I want our own 100G short-reach module for the data-centre customers who buy our switches: a hot-pluggable QSFP28 SR4 optical transceiver, 200,000 a year. A technician pushes it into a running switch, plugs in an MPO-12 multimode cable, and later swaps the module with one hand and no tools, with the neighbouring modules still in place. It has to reach 70 m on OM3 and 100 m on OM4. Apart from the chips, lasers and photodiodes, the material and parts should cost under 12 dollars.

The cage is standard: body 18.35 x 8.5 mm, each within 0.1. The tail runs 4.2 past the cage's stop, the two latch flaps catch 29.6 in front of the stop, and the body may only grow from 48.2 in front of it. The host connector takes a 16.4 x 1.0 edge with 38 contacts at 0.8, reaching 2.5 past the stop. The cage's heat sink rides on top. Latched, the module must hold 90 N; plugging in may take 60 N and pulling out no more than 30 N. The cable side is a standard MPO port: 8.7 x 5.1 with a 3.1 key, fibre faces meeting 8.3 behind the catch, 0.7 pins 4.6 apart, and a plug spring of about 10 N. Supply is 3.3 V, 2.5 W at most, and the case runs at 0 to 70 °C.

Outside the cage, stay within 21 mm wide and 13.5 high. Overall length up to 140 mm, mass up to 55 g. People are rough: it should survive an 80 N yank on whatever they grip, a 35 N tug on the cable and 70 N pressing down on the front lip. It mustn't spoil the switch's radio emissions, and an empty port must stay clean. Mark it beige, the usual colour for 850 nm.

The designer's answer:

**What the cage leaves me**

Most of the outside is settled before I start. I measure x from the tail and heights from the body's underside. The stop is at 4.2, the latch shoulders at 33.8 and the contact edge at 1.7. Only from 52.4 on may the body grow, and it has to: the plug's sleeve needs a mouth 8 mm high, which would leave only 0.5 mm of an 8.5 mm body. So the nose rises to 10.7 and drops 1.4 below the underside, 12.1 in all.

The body is two shells. Machined aluminium would be accurate, but 400,000 shells at four minutes each are about 27,000 machine hours a year, which the 12 dollars won't carry. Cast aluminium is lighter, but its cold-chamber process is slower and wears dies faster. I choose hot-chamber zinc, plated with copper and nickel. Its weight is the price: a solid zinc block of the body's size would weigh about 75 g, so the shells must be hollow, with cores even in the thick sides by the port.

The seam lies at 2.75, the middle of the card's thickness, so each shell holds half of the card's edge. Four M1.6 x 6 thread-forming screws come up from below into cored holes, which saves tapping. Two pass through notches in the card. The other two stand at x = 58, just behind the port. I would like them nearer the nose, but beside the port's flange only about 2.1 mm of metal is left, and the heads are 3 mm.

**Letting go of the flaps**

The cage's flaps spring in against shoulders on the shell, so a pull on the module goes from shell to flap and never through the release. The release only has to lift the flaps 0.8 mm, flush with the side.

A pivoting bail is the obvious alternative. To be reached past the plug it would have to be some 55 mm long, and it would swing that far into the ports above or below. A short one would sit hidden behind the plug. A straight pull needs no room beside the module, so I take a slider with a long tab.

The slider is one piece of 0.4 mm stainless 304: two arms in side grooves, joined by a bridge over the nose. Each arm dips 0.8 inward to let the flap in, and ends in a tongue that rises at 25 degrees. A 2.0 mm pull brings the top of that slope under the flap. An ear on each arm then meets the end of a slot in the lower shell, and further pull draws the module out.

Two coil springs of 0.25 wire return it, one a side so that it isn't cocked. At about 1.1 N/mm each, with 1.5 mm of preload, they give 3.3 N at home and 7.7 N at full stroke. Their 16 active turns and two closed ones go solid at 4.5 mm, and full stroke leaves 5.5.

The tab is beige TPU, moulded over the slider's ends. Its rails stand 15.4 apart, so the plug passes between them, and the thumb pad beyond hangs over the cable's boot. A stiff plastic would fight the boot; TPU bends aside. In an 80 N yank each rail carries 40 N on 3.7 mm², or 11 MPa; such TPU breaks near 40. The TPU plugs through the ten holes in the steel see 80 / 31 = 2.6 MPa in shear. The steel is worst where the arm dips: 40 N x 0.8 mm over a section modulus of 0.15 mm³ gives about 210 MPa in bending, against 760 MPa yield for half-hard strip. The ear presses on the zinc with 40 / (0.4 x 0.75) = 133 MPa against a yield near 220, the tightest spot in this path.

**From the card to the plug**

The lasers could sit right behind the port, with the plug's ferrule against their lens. Then the 25 Gb/s pairs would run more than 50 mm, and the plug's 10 N would push on a glued lens that must stay put to a few microns. Instead the chips sit at x = 20, less than 20 mm from the contacts, and a fibre jumper covers the rest. It costs four more parts, a ribbon, two ferrules and a clip, but it spares a long high-speed card and keeps the plug's force off the optics.

The driver and amplifier are bare dies, with the laser and photodiode arrays 0.18 mm away, so their bond wires stay short. One moulded PPSU lens block covers everything: lenses over the arrays, a 45 degree face that turns the light by total reflection, and lenses facing the fibres. One moulding for both directions serves the cost. It is set in wet glue while the coupled light is measured. A stainless clip presses the jumper's short ferrule against it.

At the port, the plug pushes the other ferrule back against a square, undrafted wall in the upper shell, through the thin keeper that also holds the guide pins. Between the ferrules the ribbon runs free for 27 mm in a shallow bow. Zinc outgrows glass by 27 x 27 ppm x 50 K = 0.04 mm, and I allow 0.15 for scatter; the bow holds an estimated 0.23.

The port itself is a PBT-GF30 moulding with two latch fingers, its flange trapped between the shells. A 35 N cable tug and the plug spring's 10 N put 22.5 N on each finger: 14 MPa of tension and about 72 MPa of bending from the hook's offset. PBT-GF30 bears about 130 MPa cool, but only some 80 at 70 °C.

**Heat and radio**

Driver, amplifier and lasers make 0.9 + 0.9 + 0.06 = 1.86 W. The lens block covers the chips, so I can't press a pad on them. Heat goes down into the card's copper, then by two pads beside the lens to the upper shell and by one underneath to the lower. With half each way, at 6 W/mK, the pads themselves cost only about 1.3 and 2.2 K. Most of the rise is in the card.

Conductive silicone gaskets close the seam on each side, squeezed from 0.8 to 0.65. The rear screw bosses stop 0.05 short of their seats, so the seam shuts first. Behind the port two die-cut silicone half frames leave only a 3.6 x 1 window for the ribbon.

**Putting it together**

The jumper gets its pins and keeper. Dies and lens go on the card, then jumper, clip and port. The upper shell lies upside down and takes pads, gaskets and a seal half; the slider with its tab swings on, and the card assembly drops in. The lower shell follows with its pad, seal half and springs, which a jig's pins hold back through holes in the floor. Screws, label and a rubber dust plug finish it.

**Against the brief**

The body is 18.35 x 8.5 nominal. With plating and a worst-case card I estimate 8.58 high, inside the 0.1 but to be measured, like the width. The card's edge is 16.4 x 1.0: met; its 38 contacts are left to the board's layout, with the stagger and inrush limit for hot plugging. Stop, shoulder, contact-edge and MPO positions are met as drawn, and the body grows only 53 mm in front of the stop, its top flat until there for the heat sink. Outside the cage it is 18.8 wide and 12.1 high, of 21 and 13.5: met. Length is 127.4, or 129.4 with the tab pulled, of 140: met. Mass is 48 g of 55: met.

At 90 N, a flap bearing only on the upper part of its shoulder puts 45 / (2.2 x 0.6) = 34 MPa on the zinc, a sixth of its yield: met by calculation. The 60 N push on the card would put about 34 MPa on the two bosses even if they stood free of the side walls, and should the card's edge crush there, its steps meet the shells after 0.1 mm: met. A straight 80 N yank is met on the figures above; a crooked yank, which loads one ear more than the other, is to be tested. All 80 N on one ear would make 267 MPa, past yield, so the ears must grow. The 35 N tug is met cool but not at 70 °C, for which the fingers need more thickness or a plastic that stays stronger. Pull-out under 30 N is to be tested, as is plugging in within 60 N: the springs' 7.7 N only opens the latch, then flaps, connector and cage friction count. One-handed, tool-free release is met.

The 70 N on the lip is to be tested. The front screws stand 14.5 behind the nose, and I estimate that at 80 N the mouth opens 0.1 and the corners of the spring pockets come to yield. That is what I pay for the port's room, and it isn't settled: the pockets need rounded corners and the shells a hook near the nose.

Power is to be tested, with 0.64 W left for controller, converter and filters, which aren't drawn. Temperature is the thinnest margin: I estimate 83 °C at the lasers with a 70 °C case, against their 85 °C limit, also to be tested once the heat path through the card is worked out, undrawn parts included. So are reach, emissions and dust; the plug covers the ferrule's end, but its cap leaves a narrow gap above and below in the mouth, and the module isn't hermetic. The cap is 8.4 high and the mouth flares to 8.8, so before release the cap must grow past the mouth's edge. It also needs a thin lip on its back, because the nose leans back 1 degree either way from the seam and a flat cap would bear only there. The model still has the 8.4 high cap, without the lip. Beige is met. The 12 dollars isn't costed, and must be before release; cast shells, formed threads, stamped steel and the single lens moulding serve it.

design.py (build123d, millimetres) builds the pieces and their assembly, and ends with product, the parts list, where each made piece names the folder of its shop programs. Its other words: bodies: what moves as one, the first standing still; joins: how the copies of a body hold; joints: a tree, each at 0 in the pose drawn; holds_by: the pair that keeps a setting, or hand, or load; flexible: thin and springy; stops: copies that meet at the end of a range; springs: their two ends; order: each copy with the way it comes from, and how far; show: about six seconds of the product at work; stands: false if it is held, hung or bolted down; mounted: what a wall, door or bench holds; comes_out: pulls right out; part_of: the larger machine; limbs: a latch, tab or flap that bends as part of its piece; yearly: how many are made in a year; spec: the ratings, loads, sizes and flows of such a product; turn: leaves its place by turning; tools: tool points with their payload. Part 1 of 2:

FILE: design.py
"""QSFP28 100G SR4 optical transceiver. x runs from the tail to the pull tab; heights count from the body's underside."""
from math import cos, radians, sin, sqrt, tan

from build123d import *


# Body: QSFP module, SFF-8661
HALF, HEIGHT = 18.35 / 2, 8.5
STOP_X = 4.2
SHOULDER_X = STOP_X + 29.6
LEAD_L, LEAD_W = 0.7, 0.2  # lead on the shoulders' edges, over which a lifted flap slides off
RECESS_Z, RAIL_Y = 7.1, 8.25  # recess for the cage's stop, between two rails
KEY_Y, KEY_END = 6.7, 21  # keying groove
WINDOW, WINDOW_Y = 2, 6.2
CANOPY_Z, WALL_X, LEG_END, LEG_R = 5.8, 8.1, 10.4, 1.3  # canopy over the card, and the legs of the end wall
RAMP_X, CREST_X, STEP_X, NOSE_X, NOSE_Z = 57.5, 61.7, 65, 72.5, 10.7
CHIN, CHIN_START, CHIN_X = 1.4, 60.9, 63.3  # the nose's drop below the body
SPLIT_Z, EDGE_R = 2.75, 0.25  # seam of the shells
LIP_X, LIP_Y, LIP_T = 3.0, 6.5, 0.65  # guard under the card
FLOOR_Z, ROOF_Z, LEDGE = 0.9, 7.5, 0.6
DRAFT, CORE_DRAFT = 0.5, 1.5
PLAY, RUN = 0.1, 0.15  # clearance a side, in seats and round the slider

# Card edge: SFF-8661, 16.4 x 1.0, 2.5 past the stop face
CARD_X, CARD_Y, CARD_T = STOP_X - 2.5, 8.2, 1.0
CARD_Z = SPLIT_Z - CARD_T / 2
CARD_TOP = CARD_Z + CARD_T
WAIST_Y, NECK_X, NECK_Y, CARD_END, ROOM_END = 7.0, 29, 5.8, 38, 47
NOTCH_R, CRUSH = 1.65, 0.04  # ribs and pips of the shells bite into the card by CRUSH
PIPS = [(x, edge - LEDGE / 2) for x, edge in ((10.9, CARD_Y), (16, WAIST_Y))]  # beside the rear screws, which press them in

# Screws: M1.6 x 6, thread-forming, head as ISO 7046, from below
SCREW_D, SCREW_PITCH, SCREW_L, HEAD_D, HEAD_RIM, HEAD_SUNK = 1.6, 0.35, 6, 3.0, 0.3, 0.1
REAR_SCREW, FRONT_SCREW = (13.5, 6.6), (58, 5.0)
SCREWS = [(x, side * y) for x, y in (REAR_SCREW, FRONT_SCREW) for side in (-1, 1)]
BOSS_R, BOSS_Z, SEAT_Z = 1.5, 1.95, 1.9  # the bosses end just clear of their seats, so that the seam shuts first
PILOT_D, PILOT_DRAFT, PILOT_TOP = 1.52, 0.75, HEAD_SUNK + SCREW_L + 0.5

# Release slider
SHEET, BEND_R, STROKE = 0.4, 0.5, 2.0
ARM_LOW, ARM_HIGH, ARM_END = 1.2, 6.85, SHOULDER_X + 0.2
DIP, DIP_X, DIP_ANGLE = 0.8, 41.5, 12  # the arm dips inward to let the cage's flap in
TONGUE_X, TONGUE_FOOT, TONGUE_ANGLE, TONGUE_LOW, TONGUE_HIGH = 31.7, 34, 25, SPLIT_Z + RUN, 5.05  # lifts the flap off the shoulders
GROOVE_Y, GROOVE_TOP, SILL_Z, GUIDE_Y = 7.9, ARM_HIGH + RUN, ARM_LOW - RUN, HALF - SHEET - RUN
POCKET_Z, POCKET_END, SLOT_X, SLOT_TOP = 7.4, DIP_X + 0.5, TONGUE_X - 0.2, TONGUE_HIGH + RUN
DIP_END = DIP_X + STROKE + 0.3  # from here on the grooves are one sheet deep
EAR_X, EAR_END, EAR_Z = 34.5, 36.9, 0.3  # ends the stroke and holds the arm in, in a slot of the lower shell
LUG_ROOT, NOTCH_END, LUG_HIGH, LUG_Y = 50, 52.7, 2.55, 7.2  # lug for the spring
SLIT = 0.5  # relief over the lug, as wide as a punch
TANG_X, TANG_LOW, TANG_HIGH, JOG, JOG_ANGLE = 72.9, 2.1, 8.0, 0.45, 30
TANG_KNEE, TANG_END, TANG_TOE = 78, 82, 6.2  # the tang follows the cheek up to the rail
TANG_HOLE, TANG_HOLES = 1.4, [(75.4, 4.2), (77.9, 4.2), (75.4, 6.7), (77.9, 6.7), (80.4, 6.7)]  # key the tab

# Return springs: together 3.3 N at home and 7.7 N at full stroke
SPRING_D, SPRING_WIRE, SPRING_COILS, SPRING_FREE, SPRING_L = 1.5, 0.25, 16, 9, 7.5
SPRING_X, SPRING_Y, SPRING_Z = LUG_ROOT + BEND_R + SHEET, 7.85, 1.9  # each is guided between its pocket and the arm
PIN_HOLE = 1.2

# Pull tab
TAB_X, TAB_END, TAB_Y, TAB_TOP, TAB_T, TAB_EDGE = 73.8, 127.4, 9.4, 8.9, 2.3, 0.5
RAIL_IN, LOOP_END, LOOP_R = 7.7, 104.8, 5.5
CHEEK_Z, CHEEK_KNEE, CHEEK_END = 0.9, 78.4, 83.8
PAD_OUTLINE = [(106, TAB_Y, 5), (115, 5.2, 15), (123.8, 9.4, 3), (TAB_END, 6.6, 4)]
DISH_OUTLINE = [(106.8, 6.6, 0.3), (115, 4.1, 17), (123.4, 7.8, 2), (126, 5.6, 3.5)]
RING_OUTLINE = [(109.4, 3.9, 2), (115.3, 2.8, 14), (122, 4.8, 2), (123.8, 1.6, 4)]
DISH_DEPTH, RING_W = 0.4, 1.1

# Optical port: MPO adapter, IEC 61754-7
PORT_Z, PORT_W, PORT_H, KEY_W = 4.5, 8.7, 5.1, 3.1
CATCH_X = NOSE_X - 1.7
FACE_X = CATCH_X - 8.3
FLANGE_X, FLANGE_T, FLANGE_Y, FLANGE_H = 60.3, 1.4, 6.4, 7.2
GATE_W, GATE_ROOM = 2, 0.6  # the gate on the flange's top edge, and room for its vestige
GUIDE_L, GUIDE_W, FUNNEL = 6, 10.7, 0.6
GUIDE_END = FLANGE_X + FLANGE_T + GUIDE_L
SEAT_PLAY, FLOAT = 0.07, 0.15  # the ferrule floats in its seat until the plug presses it on the thrust wall
FINGER_IN, FINGER_T, FINGER_H, FINGER_TIP = 4.95, 0.8, 2.2, 0.3  # each finger thickens to the flange's width at its root
HOOK_Y, HOOK_L, HOOK_BACK = 4.25, 1.3, 0.35
MOUTH_Y, MOUTH_H, FLARE = 6.5, 8.0, 0.4

# Ferrules: MT, IEC 61754-5
MT_W, MT_H, MT_L, SHORT_L, COLLAR_W, COLLAR_H, COLLAR_SHARE = 6.4, 2.5, 8, 4, 7, 3, 0.25
PIN_D, PIN_PITCH, PIN_OUT, PIN_NECK, PIN_HEAD = 0.7, 4.6, 2.3, 0.4, 0.5
FIBRES, FIBRE_PITCH, FIBRE_D, RIBBON_W, RIBBON_T = 12, 0.25, 0.125, 3.1, 0.3
BOW_X, BOW_Z, BOW_R = 40.2, 7.1, 30  # the ribbon's free bow holds 0.23 of slack; its fibre is rated for R7.5
KEEPER_T = 0.25
BACK_X = FACE_X - MT_L
THRUST_X = BACK_X - KEEPER_T

# Optical engine
LENS_X, LENS_END, LENS_Y, LENS_H, LENS_WALL = 16.9, 23.4, 4.9, 3.2, 1.1
BEAM_X, BEAM_H, PEG_L, PEG_LEAD = 21.4, 1.9, 1.5, 0.5
LENSLET_D, DIE_LENS_R, DIE_GAP, FIBRE_LENS_R, FIBRE_GAP = 0.24, 0.22, 0.3, 0.32, 0.5  # each pair images a die's cell on its fibre
CHIP, CHIP_X, CHIP_Y = (2.0, 3.0, 0.25), 20, 1.9
ARRAY, ARRAY_Y, WIRE = (0.45, 1.2, 0.15), 4 * FIBRE_PITCH, 0.03
# Bond wires, from a chip's middle: four pairs between five grounds, control, grounds between supplies, and anode and cathode of each cell
LAND_PITCH = 0.24
PAIR_LANDS = [(-1.3, (6 - n) * LAND_PITCH) for n in range(13)]
CONTROL_LANDS = [(1.4, 0.2 + 0.35 * n) for n in range(4)]
SUPPLY_LANDS, GROUND_LANDS = [(-0.7, 1.8), (0.7, 1.8)], [(0.2 * n, 1.8) for n in (-1, 0, 1)]
CELL_BONDS = [(BEAM_X - CHIP_X - 0.15, ARRAY_Y - CHIP_Y + (n - 3.5) * FIBRE_PITCH / 2) for n in range(8)]
CLIP_T, CLIP_R, CLIP_W, CLIP_RISE, FORK_W, BEAD_R = 0.2, 0.8, 6.4, 2, 3.6, 0.3
CLIP_SPAN = LENS_END + SHORT_L - LENS_X
FORK_X = CLIP_SPAN - 2
JAW_ANGLE, JAW_TIP, JAW_FREE = 30, 0.9, 7  # each jaw is bent JAW_FREE degrees further than it sits, and presses with 6 N

# Pads, seals and label
PAD, PAD_X, PAD_GAP = (6, 7, 0.75), CHIP_X + 0.3, 0.6  # under the chips, to the lower shell
TOP_PAD, TOP_PAD_X, TOP_PAD_Y, TOP_PAD_GAP = (10.5, 2, 0.5), 22.9, 6.05, 0.35  # on bare copper beside the lens, to the upper shell
SEAL_W, SEAL_H, SEAL_T, SEAL_X, SEAL_REACH = 9, 3.5, 1, 52.5, 3.2  # two halves, squeezed to SEAL_REACH, frame the ribbon without touching it
SEAL_NOTCH_W, SEAL_NOTCH_H = RIBBON_W + 0.5, 0.8
GASKET_W, GASKET_H, CHANNEL_W, CHANNEL_H = 0.5, 0.8, 0.75, 0.65
GASKET_LINE = [(15.7, WAIST_Y + 1.1), (NECK_X + 0.6, WAIST_Y + 1.1), (NECK_X + 1.8, NECK_Y + 1.1), (ROOM_END, NECK_Y + 1.1), (ROOM_END + 3.4, 3.5),
               (SEAL_X - SEAL_T / 2, 3.5)]
LABEL, LABEL_X, LABEL_RECESS = (28, 13, 0.1), 31.5, 0.2

# Dust plug
CAP_T, CAP_W, CAP_H = 2.2, 13.8, 8.4
GRIP_W, GRIP_L, GRIP_WAIST, GRIP_H = 9.4, 11.3, 2.4, 5.0
STEM_L, STEM_W, STEM_H, STEM_WALL = 10.5, 8.4, 4.9, 0.9  # reaches over the ferrule's end
RIB_Y, RIB_W, RIB_H = 2.8, 0.8, PORT_H + 0.5  # ribs that grip in the port

ON_BASE = (Align.CENTER, Align.CENTER, Align.MIN)


def outline(corners, plane=Plane.XY):
    """A face through corners (u, v), rounded where a corner has a radius as its third number."""
    with BuildSketch(plane) as sketch:
        Polygon(*[c[:2] for c in corners], align=None)
        for u, v, radius in (c for c in corners if len(c) == 3):
            fillet(sketch.vertices().sort_by_distance((u, v, 0))[0], radius)
    return sketch.sketch


def both_sides(corners):
    """The corners of one side, and their mirror image about the u axis."""
    return [(u, -v, *r) for u, v, *r in corners] + corners[::-1]


def block(x0, x1, y0, y1, z0, z1, draft=0, radius=0, mode=Mode.ADD):
    """A pad or pocket that is sketched at z0 and narrows by its draft toward z1."""
    with BuildSketch(Plane.XY.offset(z0)) as sketch:
        with Locations(((x0 + x1) / 2, (y0 + y1) / 2)):
            Rectangle(abs(x1 - x0), abs(y1 - y0))
        if radius:
            fillet(sketch.vertices(), radius)
    extrude(sketch.sketch, z1 - z0, taper=draft, mode=mode)


def pocket(x0, x1, half, z0, z1, draft=0, radius=0):
    block(x0, x1, -half, half, z0, z1, draft, radius, Mode.SUBTRACT)


def lean(height, angle=DRAFT):
    return height * tan(radians(angle))


def card_room(gap, start, end):
    """The card's outline from start to end, grown by gap."""
    waist_x = REAR_SCREW[0] - NOTCH_R + gap
    return outline(both_sides([(start, CARD_Y + gap, 0.55), (waist_x, CARD_Y + gap, 0.55), (waist_x, WAIST_Y + gap, 0.5),
                               (NECK_X + gap, WAIST_Y + gap, 0.55), (NECK_X + gap, NECK_Y + gap, 0.5), (end, NECK_Y + gap, 0.55)]))


def mouth(side):
    """The part of the port's mouth above (1) or below (-1) the seam, with funnels at the nose and before the receptacle's guide."""
    guide, wide = FLANGE_H / 2 + PLAY / 2, MOUTH_H / 2
    steps = [(GUIDE_END - 0.2, guide), (GUIDE_END + 0.3, wide), (NOSE_X - 2 * FLARE, wide), (NOSE_X + 2 * FLARE, wide + 2 * FLARE)]
    profile = [(steps[0][0], SPLIT_Z), *((x, PORT_Z + side * z) for x, z in steps), (steps[-1][0], SPLIT_Z)]
    with BuildPart(mode=Mode.PRIVATE) as room:
        half = MOUTH_Y + lean(PORT_Z + side * wide - SPLIT_Z, side * CORE_DRAFT)
        block(GUIDE_END - 1, NOSE_X + 2, -half, half, SPLIT_Z, PORT_Z + side * (wide + 1), CORE_DRAFT)
        extrude(outline(profile, Plane.XZ), 10, both=True, mode=Mode.INTERSECT)
    add(room.part, mode=Mode.SUBTRACT)


def shoulder_lead(side, z0, z1):
    corners = [(SHOULDER_X - LEAD_L, HALF), (SHOULDER_X, HALF - LEAD_W), (ARM_END, HALF - LEAD_W), (ARM_END, HALF)]
    extrude(outline([(x, side * y) for x, y in corners], Plane.XY.offset(z0)), z1 - z0, dir=(0, 0, 1), mode=Mode.SUBTRACT)


def make_upper_shell():
    nose_top = NOSE_Z - SHEET - RUN
    with BuildPart() as shell:
        side = [(0, CANOPY_Z + 0.5), (0, HEIGHT), (RAMP_X, HEIGHT, 1), (CREST_X, NOSE_Z, 2), (STEP_X, NOSE_Z), (STEP_X, nose_top),
                (NOSE_X - lean(nose_top - SPLIT_Z, 1), nose_top), (NOSE_X, SPLIT_Z), (LEG_END, SPLIT_Z, LEG_R),
                (LEG_END - lean(SPLIT_Z, CORE_DRAFT), 0), (WALL_X + lean(CANOPY_Z, 1), 0), (WALL_X, CANOPY_Z, 0.3), (0.5, CANOPY_Z)]
        extrude(outline(side, Plane.XZ), HALF, both=True)
        section = [(0, HALF), (SPLIT_Z, HALF), (NOSE_Z, HALF - lean(NOSE_Z - SPLIT_Z))]
        extrude(outline(both_sides(section), Plane.ZY), NOSE_X, both=True, mode=Mode.INTERSECT)
        fillet([e for e in shell.edges() if e.center().Z > HEIGHT - PLAY and abs(e.center().Y) > 9 and e.center().X < STEP_X - 1], EDGE_R)

        # Seat of the bridge, grooves of the arms, latch pockets and tongue slots
        seat = [(GUIDE_Y, SPLIT_Z), (GUIDE_Y, GROOVE_TOP), (GUIDE_Y - lean(3), nose_top, BEND_R + 0.1), (0, nose_top), (0, 12), (10, 12), (10, SPLIT_Z)]
        for s in (-1, 1):
            extrude(outline([(s * y, *rest) for y, *rest in seat], Plane.YZ.offset(STEP_X)), 10, dir=(1, 0, 0), mode=Mode.SUBTRACT)
            block(SHOULDER_X, NOSE_X + 1, s * (GUIDE_Y - lean(GROOVE_TOP - SPLIT_Z)), s * 10, SPLIT_Z, GROOVE_TOP, DRAFT, mode=Mode.SUBTRACT)
            for start, end, top in ((SHOULDER_X, DIP_END, GROOVE_TOP), (SHOULDER_X, POCKET_END, POCKET_Z), (SLOT_X, SHOULDER_X + 1, SLOT_TOP)):
                block(start, end, s * GROOVE_Y, s * 10, SPLIT_Z, top, DRAFT, mode=Mode.SUBTRACT)
            shoulder_lead(s, SPLIT_Z, POCKET_Z)

        # Room for the card, the rib under the keying groove, pedestals of the top pads and channels of the gaskets
        pocket(WALL_X - 1, LEG_END + 2, CARD_Y + 0.2, 0, CARD_TOP, CORE_DRAFT)
        extrude(card_room(PLAY, LEG_END, CARD_END + 0.3).moved(Pos(Z=SPLIT_Z)), CARD_T / 2, mode=Mode.SUBTRACT)
        pocket(WALL_X - 1, LEG_END, CARD_Y - LEDGE, CARD_TOP, CARD_TOP + 0.15, 10)
        room = extrude(card_room(-LEDGE, WALL_X + 1.2, ROOM_END).moved(Pos(Z=SPLIT_Z)), ROOF_Z - SPLIT_Z, taper=CORE_DRAFT, mode=Mode.PRIVATE)
        add(room.fillet(0.35, room.edges().group_by(Axis.Z)[-1]), mode=Mode.SUBTRACT)
        block(WALL_X + 0.5, KEY_END + 0.7, KEY_Y - 0.7, RAIL_Y, RECESS_Z - 0.7, ROOF_Z)
        start, pad_z = TOP_PAD_X - TOP_PAD[0] / 2 - 0.3, CARD_TOP + TOP_PAD_GAP
        pocket(start, NECK_X, WAIST_Y + PLAY, SPLIT_Z, pad_z, radius=0.4)
        for s in (-1, 1):
            block(start, NECK_X, s * (LENS_Y + PLAY), s * RAIL_Y, ROOF_Z, pad_z, CORE_DRAFT, 0.4)
            channel = strip([(x, s * y) for x, y in GASKET_LINE], CHANNEL_W, 0.5, Plane.XY.offset(SPLIT_Z))
            extrude(channel, CHANNEL_H, dir=(0, 0, 1), mode=Mode.SUBTRACT)

        # Way of the ribbon, slot of the seal, and seat of the ferrule, whose thrust wall stands square, without draft
        way = [(ROOM_END - 1, 4.6), (ROOM_END + 0.5, 4.6), (ROOM_END + 3, 2.1), (SEAL_X, 2.1)]
        extrude(outline(both_sides(way), Plane.XY.offset(SPLIT_Z)), ROOF_Z - 0.5 - SPLIT_Z, taper=CORE_DRAFT, mode=Mode.SUBTRACT)
        pocket(SEAL_X - SEAL_T / 2 - PLAY, SEAL_X + SEAL_T / 2 + PLAY, SEAL_W / 2 + 0.4, SPLIT_Z, PORT_Z + SEAL_REACH, DRAFT)
        pocket(SEAL_X, BACK_X + 1, (PIN_PITCH + PIN_D) / 2 + 0.2, SPLIT_Z, PORT_Z + PIN_D, CORE_DRAFT)
        pocket(THRUST_X, BACK_X + COLLAR_SHARE * MT_L + FLOAT, COLLAR_W / 2 + PLAY, SPLIT_Z, PORT_Z + COLLAR_H / 2 + PLAY)
        pocket(BACK_X, FLANGE_X + 1, MT_W / 2 + RUN, SPLIT_Z, PORT_Z + MT_H / 2 + RUN, DRAFT)

        # Cores in the thick sides, slot of the receptacle's flange, and room for its gate, guide and fingers
        with Locations([(FRONT_SCREW[0] - 3, s * 5.7, SPLIT_Z) for s in (-1, 1)]):
            Cone(1.1, 0.9, ROOF_Z - 0.5 - SPLIT_Z, align=ON_BASE, mode=Mode.SUBTRACT)
        top = PORT_Z + FLANGE_H / 2 + PLAY / 2
        pocket(FLANGE_X - RUN, FLANGE_X + FLANGE_T + PLAY, FLANGE_Y + RUN, SPLIT_Z, top, DRAFT)
        pocket(FLANGE_X, FLANGE_X + FLANGE_T + GATE_ROOM, GATE_W / 2 + GATE_ROOM, top, top + GATE_ROOM, 10)
        pocket(FLANGE_X + 1, GUIDE_END, GUIDE_W / 2 + 0.25, SPLIT_Z, top, CORE_DRAFT, 0.4)
        pocket(FLANGE_X + 1, GUIDE_END, FLANGE_Y + 0.25, SPLIT_Z, PORT_Z + FINGER_H / 2 + 0.3, CORE_DRAFT)
        mouth(1)

        # Bosses in the card's notches, with a rib that wedges there, and cored holes for the screws
        for x, y in SCREWS[:2]:
            with Locations((x, y, BOSS_Z)):
                Cone(BOSS_R, BOSS_R + lean(ROOF_Z - BOSS_Z, 2.5), ROOF_Z - BOSS_Z, align=ON_BASE)
            rib = [(BOSS_Z, BOSS_R - PLAY), (SPLIT_Z, NOTCH_R + CRUSH), (ROOF_Z, NOTCH_R + CRUSH)]
            extrude(outline(both_sides(rib), Plane.ZX).moved(Pos(x, y)), 0.15, both=True)
        for (x, y), z in zip(SCREWS, (BOSS_Z, BOSS_Z, SPLIT_Z, SPLIT_Z)):
            with Locations((x, y, z)):
                Cone(PILOT_D / 2, PILOT_D / 2 - lean(PILOT_TOP - z, PILOT_DRAFT), PILOT_TOP - z, align=ON_BASE, mode=Mode.SUBTRACT)

        # Stop recess, keying groove and the two windows over the card
        pocket(-1, STOP_X, RAIL_Y, RECESS_Z, HEIGHT)
        block(0, KEY_END, KEY_Y, RAIL_Y, RECESS_Z, HEIGHT, mode=Mode.SUBTRACT)
        with Locations([(STOP_X - WINDOW / 2, s * WINDOW_Y, RECESS_Z) for s in (-1, 1)]):
            Box(WINDOW, WINDOW, 4, mode=Mode.SUBTRACT)
    return shell.part

def make_lower_shell():
    seat = CARD_Z - PLAY
    with BuildPart() as shell:
        side = [(LEG_END + PLAY, 0), (CHIN_START, 0, 1), (CHIN_X, -CHIN, 1), (NOSE_X - lean(CHIN + SPLIT_Z, 1), -CHIN, 0.4), (NOSE_X, SPLIT_Z),
                (LEG_END + PLAY, SPLIT_Z, LEG_R + PLAY)]
        extrude(outline(side, Plane.XZ), HALF, both=True)
        section = [(-CHIN, HALF - lean(CHIN + SPLIT_Z)), (SPLIT_Z, HALF)]
        extrude(outline(both_sides(section), Plane.ZY), NOSE_X, both=True, mode=Mode.INTERSECT)
        fillet([e for e in shell.edges() if e.center().Z < PLAY and abs(e.center().Y) > 9], EDGE_R)
        block(WALL_X + 0.1, LEG_END + 2, -CARD_Y, CARD_Y, 0, seat)
        block(LIP_X, WALL_X + 1, -LIP_Y, LIP_Y, 0, LIP_T, radius=0.5)

        # Grooves of the arms, with the latch pockets
        groove = [(SHOULDER_X, GROOVE_Y), (DIP_END - DIP / tan(radians(DIP_ANGLE)), GROOVE_Y), (DIP_END, GUIDE_Y), (NOSE_X + 1, GUIDE_Y),
                  (NOSE_X + 1, 10), (SHOULDER_X, 10)]
        for s in (-1, 1):
            extrude(outline([(x, s * y) for x, y in groove], Plane.XY.offset(SILL_Z)), 2, dir=(0, 0, 1), mode=Mode.SUBTRACT)
            shoulder_lead(s, SILL_Z, SPLIT_Z)
            block(EAR_X - 2 * RUN, EAR_END + STROKE, s * GROOVE_Y, s * (HALF - DIP + PLAY), 0, SILL_Z, mode=Mode.SUBTRACT)
            # Pocket of the spring, and the hole for a jig's pin that holds it back while the lug drops in behind
            inner = SPRING_Y - SPRING_D / 2 - PLAY
            block(LUG_ROOT, SPRING_X + SPRING_L, s * inner, s * GUIDE_Y, SILL_Z, SPLIT_Z, mode=Mode.SUBTRACT)
            with Locations((SPRING_X + PIN_HOLE / 2, s * SPRING_Y, SILL_Z)):
                Hole(PIN_HOLE / 2)

        # Room for the card, the pips that clamp it to the upper shell's ledges, and the pedestal of the thermal pad
        extrude(card_room(PLAY, WALL_X - 1, CARD_END + 0.3).moved(Pos(Z=seat)), CARD_T, mode=Mode.SUBTRACT)
        pocket(WALL_X, LEG_END, CARD_Y - LEDGE, seat - PLAY, seat)
        extrude(card_room(-LEDGE, WALL_X + 1.2, ROOM_END).moved(Pos(Z=FLOOR_Z)), SPLIT_Z - FLOOR_Z, mode=Mode.SUBTRACT)
        with Locations([(x, s * y, seat) for x, y in PIPS for s in (-1, 1)]):
            Cone(0.3, 0.15, PLAY + CRUSH, align=ON_BASE)
        block(PAD_X - PAD[0] / 2 - 0.3, PAD_X + PAD[0] / 2 + 0.3, -PAD[1] / 2 - 0.3, PAD[1] / 2 + 0.3, FLOOR_Z, CARD_Z - PAD_GAP, 10, 0.6)

        # Slot of the seal, rest of the ferrule's collar, and seat of the receptacle
        pocket(SEAL_X - SEAL_T / 2 - PLAY, SEAL_X + SEAL_T / 2 + PLAY, SEAL_W / 2 + 0.4, SPLIT_Z, PORT_Z - SEAL_REACH)
        block(BACK_X, BACK_X + COLLAR_SHARE * MT_L, -MT_W / 2, MT_W / 2, SPLIT_Z, PORT_Z - COLLAR_H / 2 - PLAY)
        floor = PORT_Z - FLANGE_H / 2 - PLAY / 2
        pocket(FLANGE_X - PLAY, FLANGE_X + FLANGE_T + PLAY / 2, FLANGE_Y + PLAY, SPLIT_Z, floor)
        pocket(FLANGE_X + 1, GUIDE_END, GUIDE_W / 2 + RUN, SPLIT_Z, floor, radius=0.4)
        mouth(-1)
        pocket(LABEL_X - LABEL[0] / 2 - 0.3, LABEL_X + LABEL[0] / 2 + 0.3, LABEL[1] / 2 + 0.3, 0, LABEL_RECESS, radius=1)

        # Seats of the bosses and countersunk screw holes
        with Locations([(x, y, FLOOR_Z) for x, y in SCREWS[:2]]):
            Cylinder(NOTCH_R + 0.5, SEAT_Z - FLOOR_Z, align=ON_BASE)
        with Locations([(x, y, SEAT_Z) for x, y in SCREWS[:2]]):
            Cylinder(NOTCH_R + PLAY, SPLIT_Z, align=ON_BASE, mode=Mode.SUBTRACT)
        with Locations([Location((x, y, 0), (180, 0, 0)) for x, y in SCREWS]):
            CounterSinkHole(SCREW_D / 2 + 0.1, HEAD_D / 2 + HEAD_RIM + HEAD_SUNK, SPLIT_Z, 90)
    return shell.part


def arm_line():
    """The middle line of an arm, from the tongue to the tang: its corners (x, y)."""
    outer = HALF - SHEET / 2
    return [(TONGUE_X, outer), (TONGUE_FOOT - DIP / tan(radians(TONGUE_ANGLE)), outer), (TONGUE_FOOT, outer - DIP),
            (DIP_X - DIP / tan(radians(DIP_ANGLE)), outer - DIP), (DIP_X, outer),
            (TANG_X, outer), (TANG_X + JOG / tan(radians(JOG_ANGLE)), outer - JOG), (TANG_END, outer - JOG)]


def arm_edges(lug_tip=LUG_ROOT):
    """An arm's lower edge, and its upper edge behind and before the bridge: corners (x, z, radius) from the tongue to the tang."""
    relief = LUG_ROOT - 0.6 * SHEET
    lower = [(TONGUE_X, TONGUE_LOW, 0.3), (ARM_END, TONGUE_LOW), (ARM_END, ARM_LOW), (EAR_X, ARM_LOW), (EAR_X, EAR_Z, 0.2), (EAR_END, EAR_Z),
             (EAR_END, ARM_LOW, RUN), (lug_tip, ARM_LOW), (lug_tip, LUG_HIGH), (relief, LUG_HIGH, 0.2), (relief, LUG_HIGH + SLIT, 0.2),
             (NOTCH_END, LUG_HIGH + SLIT, 0.6), (NOTCH_END, ARM_LOW, 0.8), (NOSE_X, ARM_LOW, 0.3), (NOSE_X, TANG_LOW, 0.2),
             (TANG_KNEE, TANG_LOW, 1), (TANG_END, TANG_TOE, 0.5)]
    rear = [(TONGUE_X, TONGUE_HIGH, 0.3), (ARM_END, TONGUE_HIGH), (ARM_END, ARM_HIGH, 0.3), (STEP_X, ARM_HIGH)]
    front = [(NOSE_X, TANG_HIGH, 0.5), (TANG_END, TANG_HIGH, 0.5)]
    return lower, rear, front


def strip(corners, thickness, radius, plane):
    """The section of a strip that is bent along its middle line, with an inside radius."""
    with BuildSketch(plane) as sketch:
        with BuildLine():
            FilletPolyline(*corners, radius=radius + thickness / 2)
        trace(line_width=thickness)
    return sketch.sketch


def make_slider():
    lower, rear, front = arm_edges()
    bend_z, outer = NOSE_Z - SHEET - BEND_R, HALF - SHEET / 2
    with BuildPart() as slider:
        extrude(strip(arm_line(), SHEET, BEND_R, Plane.XY), NOSE_Z, dir=(0, 0, 1))
        side = lower + front[::-1] + [(NOSE_X, bend_z), (STEP_X, bend_z)] + rear[::-1]
        extrude(outline(side, Plane.XZ), 10, both=True, mode=Mode.INTERSECT)
        with Locations([Location((x, outer, z), (90, 0, 0)) for x, z in TANG_HOLES]):
            Cylinder(TANG_HOLE / 2, 3, mode=Mode.SUBTRACT)
        lug_x = SPRING_X - SHEET / 2
        lug = strip([(LUG_ROOT - 1, outer), (lug_x, outer), (lug_x, LUG_Y)], SHEET, BEND_R, Plane.XY.offset(ARM_LOW))
        extrude(lug, LUG_HIGH - ARM_LOW, dir=(0, 0, 1))
        mirror(about=Plane.XZ)
        top = NOSE_Z - SHEET / 2
        bridge = strip([(-outer, bend_z - 1), (-outer, top), (outer, top), (outer, bend_z - 1)], SHEET, BEND_R, Plane.YZ.offset(STEP_X))
        extrude(bridge, NOSE_X - STEP_X, dir=(1, 0, 0))
    return slider.part


def make_pull_tab(cored=True):
    """Origin: between the roots of the rails, on the parting."""
    under, middle = TAB_TOP - TAB_T, TAB_TOP - TAB_T / 2
    with BuildPart() as tab:
        loop = [(LOOP_END, RAIL_IN, LOOP_R), (TAB_X, RAIL_IN), (TAB_X, TAB_Y)]
        plan = loop + PAD_OUTLINE
        extrude(outline(both_sides(plan), Plane.XY.offset(under)), TAB_T, dir=(0, 0, 1))
        fillet([e for e in tab.edges() if e.center().X > TAB_X + 1 and abs(e.center().Z - middle) > 1], TAB_EDGE)

        # Cheeks round the slider's tangs
        with BuildPart(mode=Mode.PRIVATE) as cheek:
            block(TAB_X, CHEEK_END + 4, RAIL_IN, TAB_Y, middle, CHEEK_Z, DRAFT)
            side = [(TAB_X, middle), (TAB_X, CHEEK_Z), (CHEEK_KNEE, CHEEK_Z, 2.5), (CHEEK_END, under, 5), (CHEEK_END + 3, under), (CHEEK_END + 3.5, middle)]
            extrude(outline(side, Plane.XZ), 10, both=True, mode=Mode.INTERSECT)
            mirror(about=Plane.XZ)
        add(cheek.part)

        # Dished thumb pad with a raised ring
        floor = Plane.XY.offset(TAB_TOP - DISH_DEPTH)
        extrude(outline(both_sides(DISH_OUTLINE), floor), DISH_DEPTH, dir=(0, 0, 1), mode=Mode.SUBTRACT)
        with BuildSketch(floor):
            add(outline(both_sides(RING_OUTLINE)))
            offset(amount=-RING_W, mode=Mode.SUBTRACT)
        ring = extrude(amount=DISH_DEPTH, dir=(0, 0, 1), mode=Mode.PRIVATE)
        add(ring.fillet(0.3, ring.edges().group_by(Axis.Z)[-1]))
        if cored:
            add(make_slider(), mode=Mode.SUBTRACT)
    return Part([Pos(-TAB_X, 0, -middle) * tab.part.solid()])


def make_spring():
    with BuildPart() as spring:
        with BuildSketch():
            Circle(SPRING_D / 2)
            Circle(SPRING_D / 2 - SPRING_WIRE, mode=Mode.SUBTRACT)
        extrude(amount=SPRING_L)
    return spring.part


def make_board():
    x, y = REAR_SCREW
    with BuildPart() as board:
        with BuildSketch():
            notch = [(x - NOTCH_R, CARD_Y, 0.3), (x - NOTCH_R, y), (x + NOTCH_R, y), (x + NOTCH_R, WAIST_Y, 0.2)]
            add(outline(both_sides([(CARD_X, CARD_Y, 0.3), *notch, (NECK_X, WAIST_Y, 0.5), (NECK_X, NECK_Y, 0.6), (CARD_END, NECK_Y, 0.5)])))
            with Locations(SCREWS[:2]):
                Circle(NOTCH_R, mode=Mode.SUBTRACT)
        extrude(amount=CARD_T, dir=(0, 0, 1))
    return board.part


def make_array():
    with BuildPart() as array:
        Box(*ARRAY, align=ON_BASE)
    return array.part


def make_chip(side):
    """A bare die with gold bond wires to the board's lands and straight to its array; side is -1 for the transmitter and 1 for the receiver."""
    length, width, high = CHIP
    with BuildPart() as die:
        Box(*CHIP, align=ON_BASE)
        for x, y in PAIR_LANDS + CONTROL_LANDS + SUPPLY_LANDS + GROUND_LANDS + CELL_BONDS:
            way = Vector(0, side, 0) if y > width / 2 else Vector(x / abs(x), 0, 0)
            reach = (y - width / 2 if y > width / 2 else abs(x) - length / 2) + 0.08
            foot = ARRAY[2] if (x, y) in CELL_BONDS else 0
            loop = [(0, high), (0, high + 0.1), (0.15, high + 0.1), (reach, foot + WIRE), (reach + WIRE, foot + WIRE), (reach + WIRE, foot),
                    (reach - WIRE, foot), (0.15 - WIRE, high + 0.1 - WIRE), (WIRE, high + 0.1 - WIRE), (WIRE, high)]
            plane = Plane(Vector(x, side * y, 0) - way * reach, x_dir=way, z_dir=way.cross(Vector(0, 0, 1)))
            extrude(outline(loop, plane), WIRE / 2, both=True)
    return die.part


def sag(radius):
    return radius - sqrt(radius ** 2 - (LENSLET_D / 2) ** 2)


def lenslet(radius):
    with BuildPart() as cap:
        with Locations((0, 0, sag(radius) - radius)):
            Sphere(radius)
        split(bisect_by=Plane.XY)
    return cap.part


def make_lens_block():
    """Origin: on the board, under the row of beams."""
    rear, front = LENS_X - BEAM_X, LENS_END - BEAM_X
    low_roof, recess = ARRAY[2] + DIE_GAP + sag(DIE_LENS_R), FIBRE_GAP + sag(FIBRE_LENS_R)
    with BuildPart() as lens:
        block(rear, front, -LENS_Y, LENS_Y, 0, LENS_H, 1, 0.5)
        pocket(rear + LENS_WALL, front - LENS_WALL, LENS_Y - LENS_WALL, 0, low_roof, 1)
        pocket(rear + LENS_WALL, -1.8, LENS_Y - LENS_WALL, 0, LENS_H - 1.2, 1)
        # Bead for the clip's jaw
        root = BEAM_H + 0.25
        bead = [(rear + 0.5, root), (rear, root), (rear - lean(LENS_H - root, JAW_ANGLE), LENS_H, BEAD_R), (rear + 0.5, LENS_H)]
        extrude(outline(bead, Plane.XZ), CLIP_W / 2 + 0.3, both=True)
        # The 45 degree face turns the beams by total reflection
        prism = [(-0.8, LENS_H), (-0.75, BEAM_H - 0.25), (-0.25, BEAM_H - 0.25), (0.6, BEAM_H + 0.6), (0.65, LENS_H)]
        extrude(outline(prism, Plane.XZ), 1.9, both=True, mode=Mode.SUBTRACT)
        # Square seat for the ferrule, with two tapered pegs and a recess for the fibre lenses
        block(front - 0.5, front, -COLLAR_W / 2, COLLAR_W / 2, 0, LENS_H)
        pocket(front - recess, front, 1.7, BEAM_H - 0.5, BEAM_H + 0.5)
        with BuildSketch(Plane.YZ.offset(front)):
            with Locations([(s * PIN_PITCH / 2, BEAM_H) for s in (-1, 1)]):
                Circle(PIN_D / 2)
        extrude(amount=PEG_L - PEG_LEAD)
        extrude(lens.faces().filter_by(Axis.X).group_by(Axis.X)[-1], PEG_LEAD, taper=20)
        for place, turn, radius in (((0, 0, low_roof), 180, DIE_LENS_R), ((front - recess, 0, BEAM_H), 90, FIBRE_LENS_R)):
            cap = lenslet(radius)
            with Locations(Location(place, (0, turn, 0))), GridLocations(0, FIBRE_PITCH, 1, FIBRES):
                add(cap)
    return lens.part


def make_ferrule(length):
    """Origin: the middle of the polished face, which looks along +x."""
    with BuildPart() as ferrule:
        block(-length, 0, -MT_W / 2, MT_W / 2, -MT_H / 2, MT_H / 2)
        block(-length, (COLLAR_SHARE - 1) * length, -COLLAR_W / 2, COLLAR_W / 2, -COLLAR_H / 2, COLLAR_H / 2)
        pocket(-length, -length / 2, RIBBON_W / 2 + 0.02, -RIBBON_T / 2 - 0.02, RIBBON_T / 2 + 0.02)
        pocket(-length * 5 / 8, -length * 3 / 8, 1.5, 0.6, MT_H / 2)
        with BuildSketch(Plane.YZ):
            with GridLocations(PIN_PITCH, 0, 2, 1):
                Circle(PIN_D / 2)
            with GridLocations(FIBRE_PITCH, 0, FIBRES, 1):
                Circle(FIBRE_D / 2)
        extrude(amount=-length, mode=Mode.SUBTRACT)
    return ferrule.part


def make_ribbon():
    """Origin: the middle of the port ferrule's face."""
    rise, start = CARD_TOP + BEAM_H - PORT_Z, LENS_END - FACE_X
    line = [(start + SHORT_L / 2, rise), (start + SHORT_L + 3.1, rise), (BOW_X - FACE_X, BOW_Z - PORT_Z), (-MT_L - 3.8, 0), (-MT_L / 2, 0)]
    with BuildPart() as ribbon:
        extrude(strip(line, RIBBON_T, BOW_R, Plane.XZ), RIBBON_W / 2, both=True)
        for (x, z), bare in ((line[0], -SHORT_L / 2), (line[-1], MT_L / 2)):
            with BuildSketch(Plane.YZ.offset(x)):
                with Locations((0, z)), GridLocations(FIBRE_PITCH, 0, FIBRES, 1):
                    Circle(FIBRE_D / 2)
            extrude(amount=bare)
    return ribbon.part


def clip_line():
    """The middle line of the clip, from the rear jaw to the fork: corners (x, z) from the lens block's rear face and the underside of the back."""
    top, knee, angle = CLIP_T / 2, CLIP_T / 2 - CLIP_RISE, radians(JAW_ANGLE)
    corner = (CLIP_R + CLIP_T / 2) / cos(angle) - CLIP_R - CLIP_T
    jaw = [(corner - JAW_TIP * sin(angle), knee - JAW_TIP * cos(angle)), (corner, knee), (corner - lean(CLIP_RISE, JAW_ANGLE), top)]
    return jaw + [(CLIP_SPAN - x, z) for x, z in reversed(jaw)]


def make_spring_clip():
    with BuildPart() as clip:
        extrude(strip(clip_line(), CLIP_T, CLIP_R, Plane.XZ), CLIP_W / 2, both=True)
        pocket(FORK_X, FORK_X + 5, FORK_W / 2, -3, 1, radius=0.5)
    return clip.part


def make_guide_pin():
    """Origin: the ferrule's rear face; the tip points along +x."""
    r, neck, tip, groove = PIN_D / 2, PIN_NECK / 2, MT_L + PIN_OUT, -KEEPER_T - 0.02
    with BuildPart() as pin:
        profile = [(groove - PIN_HEAD, 0), (groove - PIN_HEAD, r), (groove, r), (groove, neck), (0, neck), (0, r), (tip - 0.5, r), (tip, 0.15), (tip, 0)]
        revolve(outline(profile), Axis.X)
    return pin.part


def keeper_corners():
    """A comb that straddles the ribbon and the necks of both pins: corners (height, across)."""
    top, slot, gap = COLLAR_H / 2, PIN_NECK / 2 + PLAY / 2, RIBBON_W / 2 + 0.1
    pin = PIN_PITCH / 2
    return both_sides([(0.3, gap, 0.15), (-top, gap), (-top, pin - slot), (slot, pin - slot, 0.2), (slot, pin + slot, 0.2), (-top, pin + slot),
                       (-top, COLLAR_W / 2, 0.2), (top, COLLAR_W / 2, 0.2)])


def make_pin_keeper():
    with BuildPart() as keeper:
        extrude(outline(keeper_corners()), KEEPER_T, dir=(0, 0, 1))
    return keeper.part


def make_receptacle():
    """Origin: the middle of the flange's rear face. The port opens along +z, with its key slot toward +y."""
    catch, front = CATCH_X + HOOK_BACK / 2 - FLANGE_X, FLANGE_T + GUIDE_L
    with BuildPart() as port:
        block(-FLANGE_Y, FLANGE_Y, -FLANGE_H / 2, FLANGE_H / 2, 0, FLANGE_T, radius=0.4)
        block(-GUIDE_W / 2, GUIDE_W / 2, -FLANGE_H / 2, FLANGE_H / 2, FLANGE_T, front, DRAFT, 1.2)
        # Bore and key slot, and the funnels that lead into them
        for grow, end, draft in ((lean(GUIDE_L), FLANGE_T, DRAFT), (lean(GUIDE_L) + FUNNEL, front - 1, 35)):
            block(-PORT_W / 2 - grow, PORT_W / 2 + grow, -PORT_H / 2 - grow, PORT_H / 2 + grow, front, end, draft, 0.55 + grow, Mode.SUBTRACT)
            block(-KEY_W / 2 - grow, KEY_W / 2 + grow, 0, 5, front, end, draft, mode=Mode.SUBTRACT)
        block(-7, 7, -FINGER_H / 2 - 0.8, FINGER_H / 2 + 0.8, front, FLANGE_T, DRAFT, mode=Mode.SUBTRACT)

        # Latch fingers: the hooks have a lead-in, and a sloping back that lets go once the plug's sleeve is drawn off them;
        # the sleeve rides over the chamfered tips and shuts them
        tip, out = catch + HOOK_L, FINGER_IN + FINGER_T
        finger = [(FINGER_IN, FLANGE_T), (FINGER_IN - lean(catch), catch - HOOK_BACK), (HOOK_Y, catch), (HOOK_Y, catch + 0.3),
                  (HOOK_Y + lean(HOOK_L - 0.3, 30), tip), (out - lean(tip) - FINGER_TIP, tip), (out - lean(tip), tip - lean(FINGER_TIP, 60)),
                  (out - lean(front), front), (FLANGE_Y, FLANGE_T)]
        with BuildPart(mode=Mode.PRIVATE) as fingers:
            extrude(outline(finger, Plane.XZ), FINGER_H, both=True)
            block(0, 7, -FINGER_H / 2, FINGER_H / 2, FLANGE_T, tip, DRAFT, mode=Mode.INTERSECT)
            mirror(about=Plane.YZ)
        add(fingers.part)

        # Seat of the ferrule, with the windows behind the hooks
        grow = lean(FLANGE_T)
        wide, high = MT_W / 2 + SEAT_PLAY + grow, MT_H / 2 + SEAT_PLAY + grow
        block(-wide, wide, -high, high, 0, FLANGE_T, DRAFT, mode=Mode.SUBTRACT)
        block(-FINGER_IN - grow, FINGER_IN + grow, -FINGER_H / 2 - grow, FINGER_H / 2 + grow, 0, FLANGE_T, DRAFT, mode=Mode.SUBTRACT)
    return port.part

def make_dust_plug():
    """Origin: the middle of the face that lies on the nose."""
    with BuildPart() as plug:
        grip = [(CAP_T - 1, GRIP_H / 2), (CAP_T - 0.1, GRIP_H / 2), (CAP_T + 0.6, GRIP_WAIST / 2, 1), (6.5, GRIP_WAIST / 2, 5), (GRIP_L - 1.8, GRIP_H / 2, 2), (GRIP_L, GRIP_H / 2, 0.5)]
        extrude(outline(both_sides(grip), Plane.XZ), GRIP_W / 2, both=True)
        fillet(plug.faces().filter_by(Axis.Y).edges().filter_by(lambda e: e.center().X > CAP_T), 0.35)
        with BuildSketch(Plane.YZ):
            RectangleRounded(CAP_W, CAP_H, 0.8)
        extrude(amount=CAP_T)
        with BuildSketch(Plane.YZ):
            RectangleRounded(STEM_W, STEM_H, 0.8)
        extrude(amount=-STEM_L)
        chamfer(plug.edges().group_by(Axis.X)[0], 0.4)
        rib = both_sides([(0.6 - STEM_L, STEM_H / 2), (2 - STEM_L, RIB_H / 2), (0, RIB_H / 2)])
        for s in (-1, 1):
            extrude(outline(rib, Plane.XZ.offset(s * RIB_Y)), RIB_W / 2, both=True)
        with BuildSketch(Plane.YZ.offset(-STEM_L)):
            RectangleRounded(STEM_W - 2 * STEM_WALL, MT_H + 0.3, 0.3)
        extrude(amount=STEM_L - 2, mode=Mode.SUBTRACT)
    return plug.part


def make_pad(size):
    with BuildPart() as pad:
        with BuildSketch():
            RectangleRounded(size[0], size[1], 0.5)
        extrude(amount=size[2])
    return pad.part


def seal_corners():
    """Half a frame round the ribbon: corners (height from its back, across)."""
    return both_sides([(0, SEAL_W / 2, 0.5), (SEAL_H, SEAL_W / 2), (SEAL_H, SEAL_NOTCH_W / 2), (SEAL_H - SEAL_NOTCH_H, SEAL_NOTCH_W / 2, 0.5)])


def make_seal():
    with BuildPart() as seal:
        extrude(outline(seal_corners()), SEAL_T, dir=(0, 0, 1))
    return seal.part


def make_gasket():
    """The bead along one side of the seam; turned over, it fits the other."""
    with BuildPart() as gasket:
        extrude(strip(GASKET_LINE, GASKET_W, 0.5 + (CHANNEL_W - GASKET_W) / 2, Plane.XY), GASKET_H / 2, both=True)
    return gasket.part


def make_screw():
    """Origin: the middle of the head's top; the shank points along +z."""
    r, head = SCREW_D / 2, HEAD_D / 2
    with BuildPart() as screw:
        profile = [(0, 0), (head, 0), (head, HEAD_RIM), (r, HEAD_RIM + head - r), (r, SCREW_L - 0.2), (r - 0.2, SCREW_L), (0, SCREW_L)]
        revolve(outline(profile, Plane.XZ), Axis.Z)
        for plane in (Plane.XZ, Plane.YZ):
            extrude(outline([(-0.85, 0), (0.85, 0), (0.25, 0.8), (-0.25, 0.8)], plane), 0.18, both=True, mode=Mode.SUBTRACT)
    return screw.part


def at(x=0, y=0, z=0, turn=(0, 0, 0)):
    """A place on the module, whose chin lies on the floor."""
    return Location((x, y, z + CHIN), turn)


def point(x, y, z):
    return [x, y, z + CHIN]


if __name__ == "__main__":
    spring, array, pin, screw = make_spring(), make_array(), make_guide_pin(), make_screw()
    seal, gasket, top_pad = make_seal(), make_gasket(), make_pad(TOP_PAD)
    assembly = Compound(children=[
        at() * make_upper_shell(),  # Upper shell-1
        at() * make_lower_shell(),  # Lower shell-1
        at() * make_slider(),  # Release slider-1
        at(TAB_X, 0, TAB_TOP - TAB_T / 2) * make_pull_tab(),  # Pull tab-1
        *[at(SPRING_X, s * SPRING_Y, SPRING_Z, (0, 90, 0)) * spring for s in (-1, 1)],  # Return spring
        at(z=CARD_Z) * make_board(),  # Circuit board-1
        at(CHIP_X, -CHIP_Y, CARD_TOP) * make_chip(-1),  # Laser driver-1
        at(CHIP_X, CHIP_Y, CARD_TOP) * make_chip(1),  # Receiver amplifier-1
        at(BEAM_X, -ARRAY_Y, CARD_TOP) * array,  # Laser array-1
        at(BEAM_X, ARRAY_Y, CARD_TOP) * array,
        at(BEAM_X, 0, CARD_TOP) * make_lens_block(),  # Lens block-1
        at(FACE_X, 0, PORT_Z) * make_ferrule(MT_L),  # MT ferrule-1
        at(LENS_END, 0, CARD_TOP + BEAM_H, (0, 0, 180)) * make_ferrule(SHORT_L),  # Short MT ferrule-1
        at(FACE_X, 0, PORT_Z) * make_ribbon(),  # Fibre ribbon-1
        at(LENS_X, 0, CARD_TOP + BEAM_H + CLIP_RISE - CLIP_T / 2) * make_spring_clip(),  # Spring clip-1
        *[at(BACK_X, s * PIN_PITCH / 2, PORT_Z) * pin for s in (-1, 1)],  # Guide pin
        at(BACK_X, 0, PORT_Z, (0, -90, 0)) * make_pin_keeper(),  # Pin keeper-1
        at(FLANGE_X, 0, PORT_Z, (90, 90, 0)) * make_receptacle(),  # MPO receptacle-1
        *[at(SEAL_X - s * SEAL_T / 2, 0, PORT_Z + s * SEAL_REACH, (0, s * 90, 0)) * seal for s in (-1, 1)],  # Ribbon seal
        *[at(z=SPLIT_Z + CHANNEL_H - GASKET_H / 2, turn=(turn, 0, 0)) * gasket for turn in (180, 0)],  # Seam gasket
        *[at(TOP_PAD_X, s * TOP_PAD_Y, CARD_TOP + TOP_PAD_GAP - TOP_PAD[2]) * top_pad for s in (-1, 1)],  # Top thermal pad
        at(PAD_X, 0, CARD_Z - PAD_GAP) * make_pad(PAD),  # Thermal pad-1
        at(LABEL_X, 0, LABEL_RECESS - LABEL[2]) * make_pad(LABEL),  # Label-1
        *[at(x, y, HEAD_SUNK) * screw for x, y in SCREWS],  # Screw
        at(NOSE_X, 0, PORT_Z) * make_dust_plug(),  # Dust plug-1
    ])

UP, DOWN, FRONT, REAR = [0, 0, 1], [0, 0, -1], [1, 0, 0], [-1, 0, 0]
DIES = ["Laser driver-1", "Receiver amplifier-1", "Laser array-1", "Photodiode array-1"]
product = {
    "name": "QSFP28 100G SR4 optical transceiver",
    "yearly": 200000,
    "pieces": {
        "Upper shell": {"folder": "upper_shell", "material": "zinc", "finish": "#e4e5e6 nickel"},
        "Lower shell": {"folder": "lower_shell", "material": "zinc", "finish": "#e4e5e6 nickel"},
        "Release slider": {"folder": "slider", "material": "stainless steel 304", "finish": "#e0e2e4 stainless steel"},  # half-hard strip, yield 760 MPa
        "Pull tab": {"folder": "pull_tab", "material": "TPU", "finish": "#efe0c6 plastic"},  # 64 Shore D: it bends aside for the plug's boot
        "Return spring": {"folder": "spring", "material": "stainless steel 304", "finish": "stainless steel"},
        "Circuit board": {"folder": "board", "material": "FR4", "finish": "green plastic"},  # low-loss laminate
        "Laser driver": {"bought": "4 x 25G VCSEL driver with retimer, bare die 2 x 3, 0.9 W", "material": "silicon", "finish": "dark grey plastic", "grams": 0.004},
        "Receiver amplifier": {"bought": "4 x 25G transimpedance amplifier with retimer, bare die 2 x 3, 0.9 W", "material": "silicon", "finish": "dark grey plastic", "grams": 0.004},
        "Laser array": {"bought": "1 x 4 VCSEL array 850 nm, pitch 0.25, 0.06 W", "material": "gallium arsenide", "finish": "gold", "grams": 0.0004},
        "Photodiode array": {"bought": "1 x 4 PIN photodiode array 850 nm, pitch 0.25", "material": "gallium arsenide", "finish": "gold", "grams": 0.0004},
        "Lens block": {"folder": "lens_block", "material": "PPSU", "finish": "clear"},
        "MT ferrule": {"bought": "MT ferrule, 12 fibres, multimode", "material": "PPS-GF40", "finish": "black plastic", "grams": 0.2},
        "Short MT ferrule": {"bought": "short MT ferrule, 4 long, 12 fibres, multimode", "material": "PPS-GF40", "finish": "black plastic", "grams": 0.1},
        "Fibre ribbon": {"bought": "fibre ribbon 12 x OM3 50/125, bend-insensitive", "material": "glass", "finish": "#3fc4c8 plastic", "grams": 0.03},
        "Spring clip": {"folder": "spring_clip", "material": "stainless spring steel 301", "finish": "stainless steel", "flexible": True},
        "Guide pin": {"bought": "MT guide pin 0.7 x 11, grooved", "material": "stainless steel 420", "finish": "stainless steel", "grams": 0.03},
        "Pin keeper": {"folder": "pin_keeper", "material": "stainless steel 304", "finish": "stainless steel"},
        "MPO receptacle": {"folder": "receptacle", "material": "PBT-GF30", "finish": "black plastic"},
        "Ribbon seal": {"folder": "ribbon_seal", "material": "silicone", "finish": "dark grey rubber"},  # conductive grade
        "Seam gasket": {"folder": "seam_gasket", "material": "silicone", "finish": "dark grey rubber"},  # conductive grade
        "Top thermal pad": {"folder": "top_thermal_pad", "material": "silicone", "finish": "#8fa3b8 rubber"},  # as the thermal pad
        "Thermal pad": {"folder": "thermal_pad", "material": "silicone", "finish": "#8fa3b8 rubber"},  # soft ceramic-filled grade, 6 W/mK
        "Label": {"folder": "label", "material": "PET", "finish": "white plastic"},
        "Screw": {"bought": "M1.6x6 countersunk thread-forming screw for metal, trilobular", "material": "case-hardening steel 16MnCr5", "finish": "nickel", "grams": 0.09,
                  "threads": [{"male": True, "d": SCREW_D, "pitch": -SCREW_PITCH, "from": [0, 0, 1], "to": [0, 0, SCREW_L]}]},
        "Dust plug": {"folder": "dust_plug", "material": "rubber EPDM", "finish": "black rubber"},
    },
    "bodies": {"module": ["Lower shell-1"], "slider": ["Release slider-1", "Pull tab-1"], "plug": ["Dust plug-1"]},
    "joins": [
        ["Pull tab-1", "Release slider-1", "overmould"],
        *[[die, "Circuit board-1", "glue"] for die in DIES],  # silver epoxy, then the gold wires are bonded
        ["Lens block-1", "Circuit board-1", "glue"],  # set in the wet glue while the coupled light is measured
        ["Fibre ribbon-1", "MT ferrule-1", "glue"],
        ["Fibre ribbon-1", "Short MT ferrule-1", "glue"],
        ["Spring clip-1", "Lens block-1", "snap"],  # its fork presses the inner ferrule on the lens block
        ["Ribbon seal-1", "Lower shell-1", "glue"],  # both seals are self-adhesive
        ["Ribbon seal-2", "Upper shell-1", "glue"],
        ["Thermal pad-1", "Lower shell-1", "glue"],  # the pads stick by their own tack
        *[[f"Top thermal pad-{n}", "Upper shell-1", "glue"] for n in (1, 2)],
        ["Label-1", "Lower shell-1", "glue"],
    ],
    "joints": [
        {"name": "release", "type": "slide", "on": "module", "moves": "slider", "at": point(NOSE_X, 0, PORT_Z), "axis": FRONT, "range": [0, STROKE]},
        {"name": "unplug", "type": "slide", "on": "module", "moves": "plug", "at": point(NOSE_X, 0, PORT_Z), "axis": FRONT, "range": [0, 14],
         "comes_out": True, "holds_by": ["Dust plug-1", "MPO receptacle-1"]},
    ],
    "limbs": [{"name": f"{name} finger", "of": "MPO receptacle-1", "range": [0, 4],
               "box": [[min(s * 4, s * 7), -FINGER_H / 2 - 0.2, FLANGE_T + 0.1], [max(s * 4, s * 7), FINGER_H / 2 + 0.2, NOSE_X - FLANGE_X]],
               "at": point(FLANGE_X + FLANGE_T, s * (FINGER_IN + FLANGE_Y) / 2, PORT_Z), "axis": [0, 0, s]} for name, s in (("near", -1), ("far", 1))],
    "stops": [
        {"joint": "release", "at": 0, "between": ["Release slider-1", "Upper shell-1"]},
        {"joint": "release", "at": STROKE, "between": ["Release slider-1", "Lower shell-1"]},
        {"joint": "unplug", "at": 0, "between": ["Dust plug-1", "Lower shell-1"]},
    ],
    "springs": [{"copy": f"Return spring-{n}", "from": ["slider", point(SPRING_X, s * SPRING_Y, SPRING_Z)],
                 "to": ["module", point(SPRING_X + SPRING_L, s * SPRING_Y, SPRING_Z)]} for n, s in ((1, -1), (2, 1))],
    "order": [
        {"group": "jumper", "steps": [
            {"put": ["Fibre ribbon-1"]},
            {"put": ["MT ferrule-1"], "from": FRONT, "travel": 10},
            {"put": ["Short MT ferrule-1"], "from": REAR, "travel": 10},
            {"put": ["Guide pin-1", "Guide pin-2"], "from": FRONT, "travel": 12},
            {"put": ["Pin keeper-1"], "from": UP, "travel": 5}]},
        {"group": "engine", "steps": [
            {"put": ["Circuit board-1"]},
            {"put": DIES[2:], "from": UP, "travel": 5},
            {"put": DIES[:2], "from": UP, "travel": 5},
            {"put": ["Lens block-1"], "from": UP, "travel": 5},
            {"put": ["@jumper"], "from": FRONT, "travel": 20},
            {"put": ["Spring clip-1"], "turn": {"at": point(LENS_X, 0, CARD_TOP + BEAM_H), "axis": [0, -1, 0], "angle": 20},
             "path": [[-1, 0, 0], [0, 0, 5]]},
            {"put": ["MPO receptacle-1"], "from": FRONT, "travel": 12}]},
        {"group": "latch", "steps": [{"put": ["Release slider-1"]}, {"put": ["Pull tab-1"], "from": FRONT, "travel": 10}]},  # the tab is moulded on
        {"group": "cover", "steps": [
            {"put": ["Lower shell-1"]},
            {"put": ["Thermal pad-1", "Ribbon seal-1", "Return spring-1", "Return spring-2"], "from": UP, "travel": 5}]},
        {"put": ["Upper shell-1"]},
        {"put": ["Ribbon seal-2", "Top thermal pad-1", "Top thermal pad-2", "Seam gasket-1", "Seam gasket-2"], "from": DOWN, "travel": 8},
        {"put": ["@latch"], "turn": {"at": point(STEP_X, 0, NOSE_Z), "axis": [0, -1, 0], "angle": 13}, "path": [[45, 0, 0]]},
        {"put": ["@engine"], "from": DOWN, "travel": 10},
        {"put": ["@cover"], "from": DOWN, "travel": 12},  # a jig holds both springs back until the shells are shut
        {"put": [f"Screw-{n}" for n in (1, 2, 3, 4)], "from": DOWN, "travel": 8},
        {"put": ["Label-1"], "from": DOWN, "travel": 3},
        {"put": ["Dust plug-1"], "from": FRONT, "travel": 14},
    ],
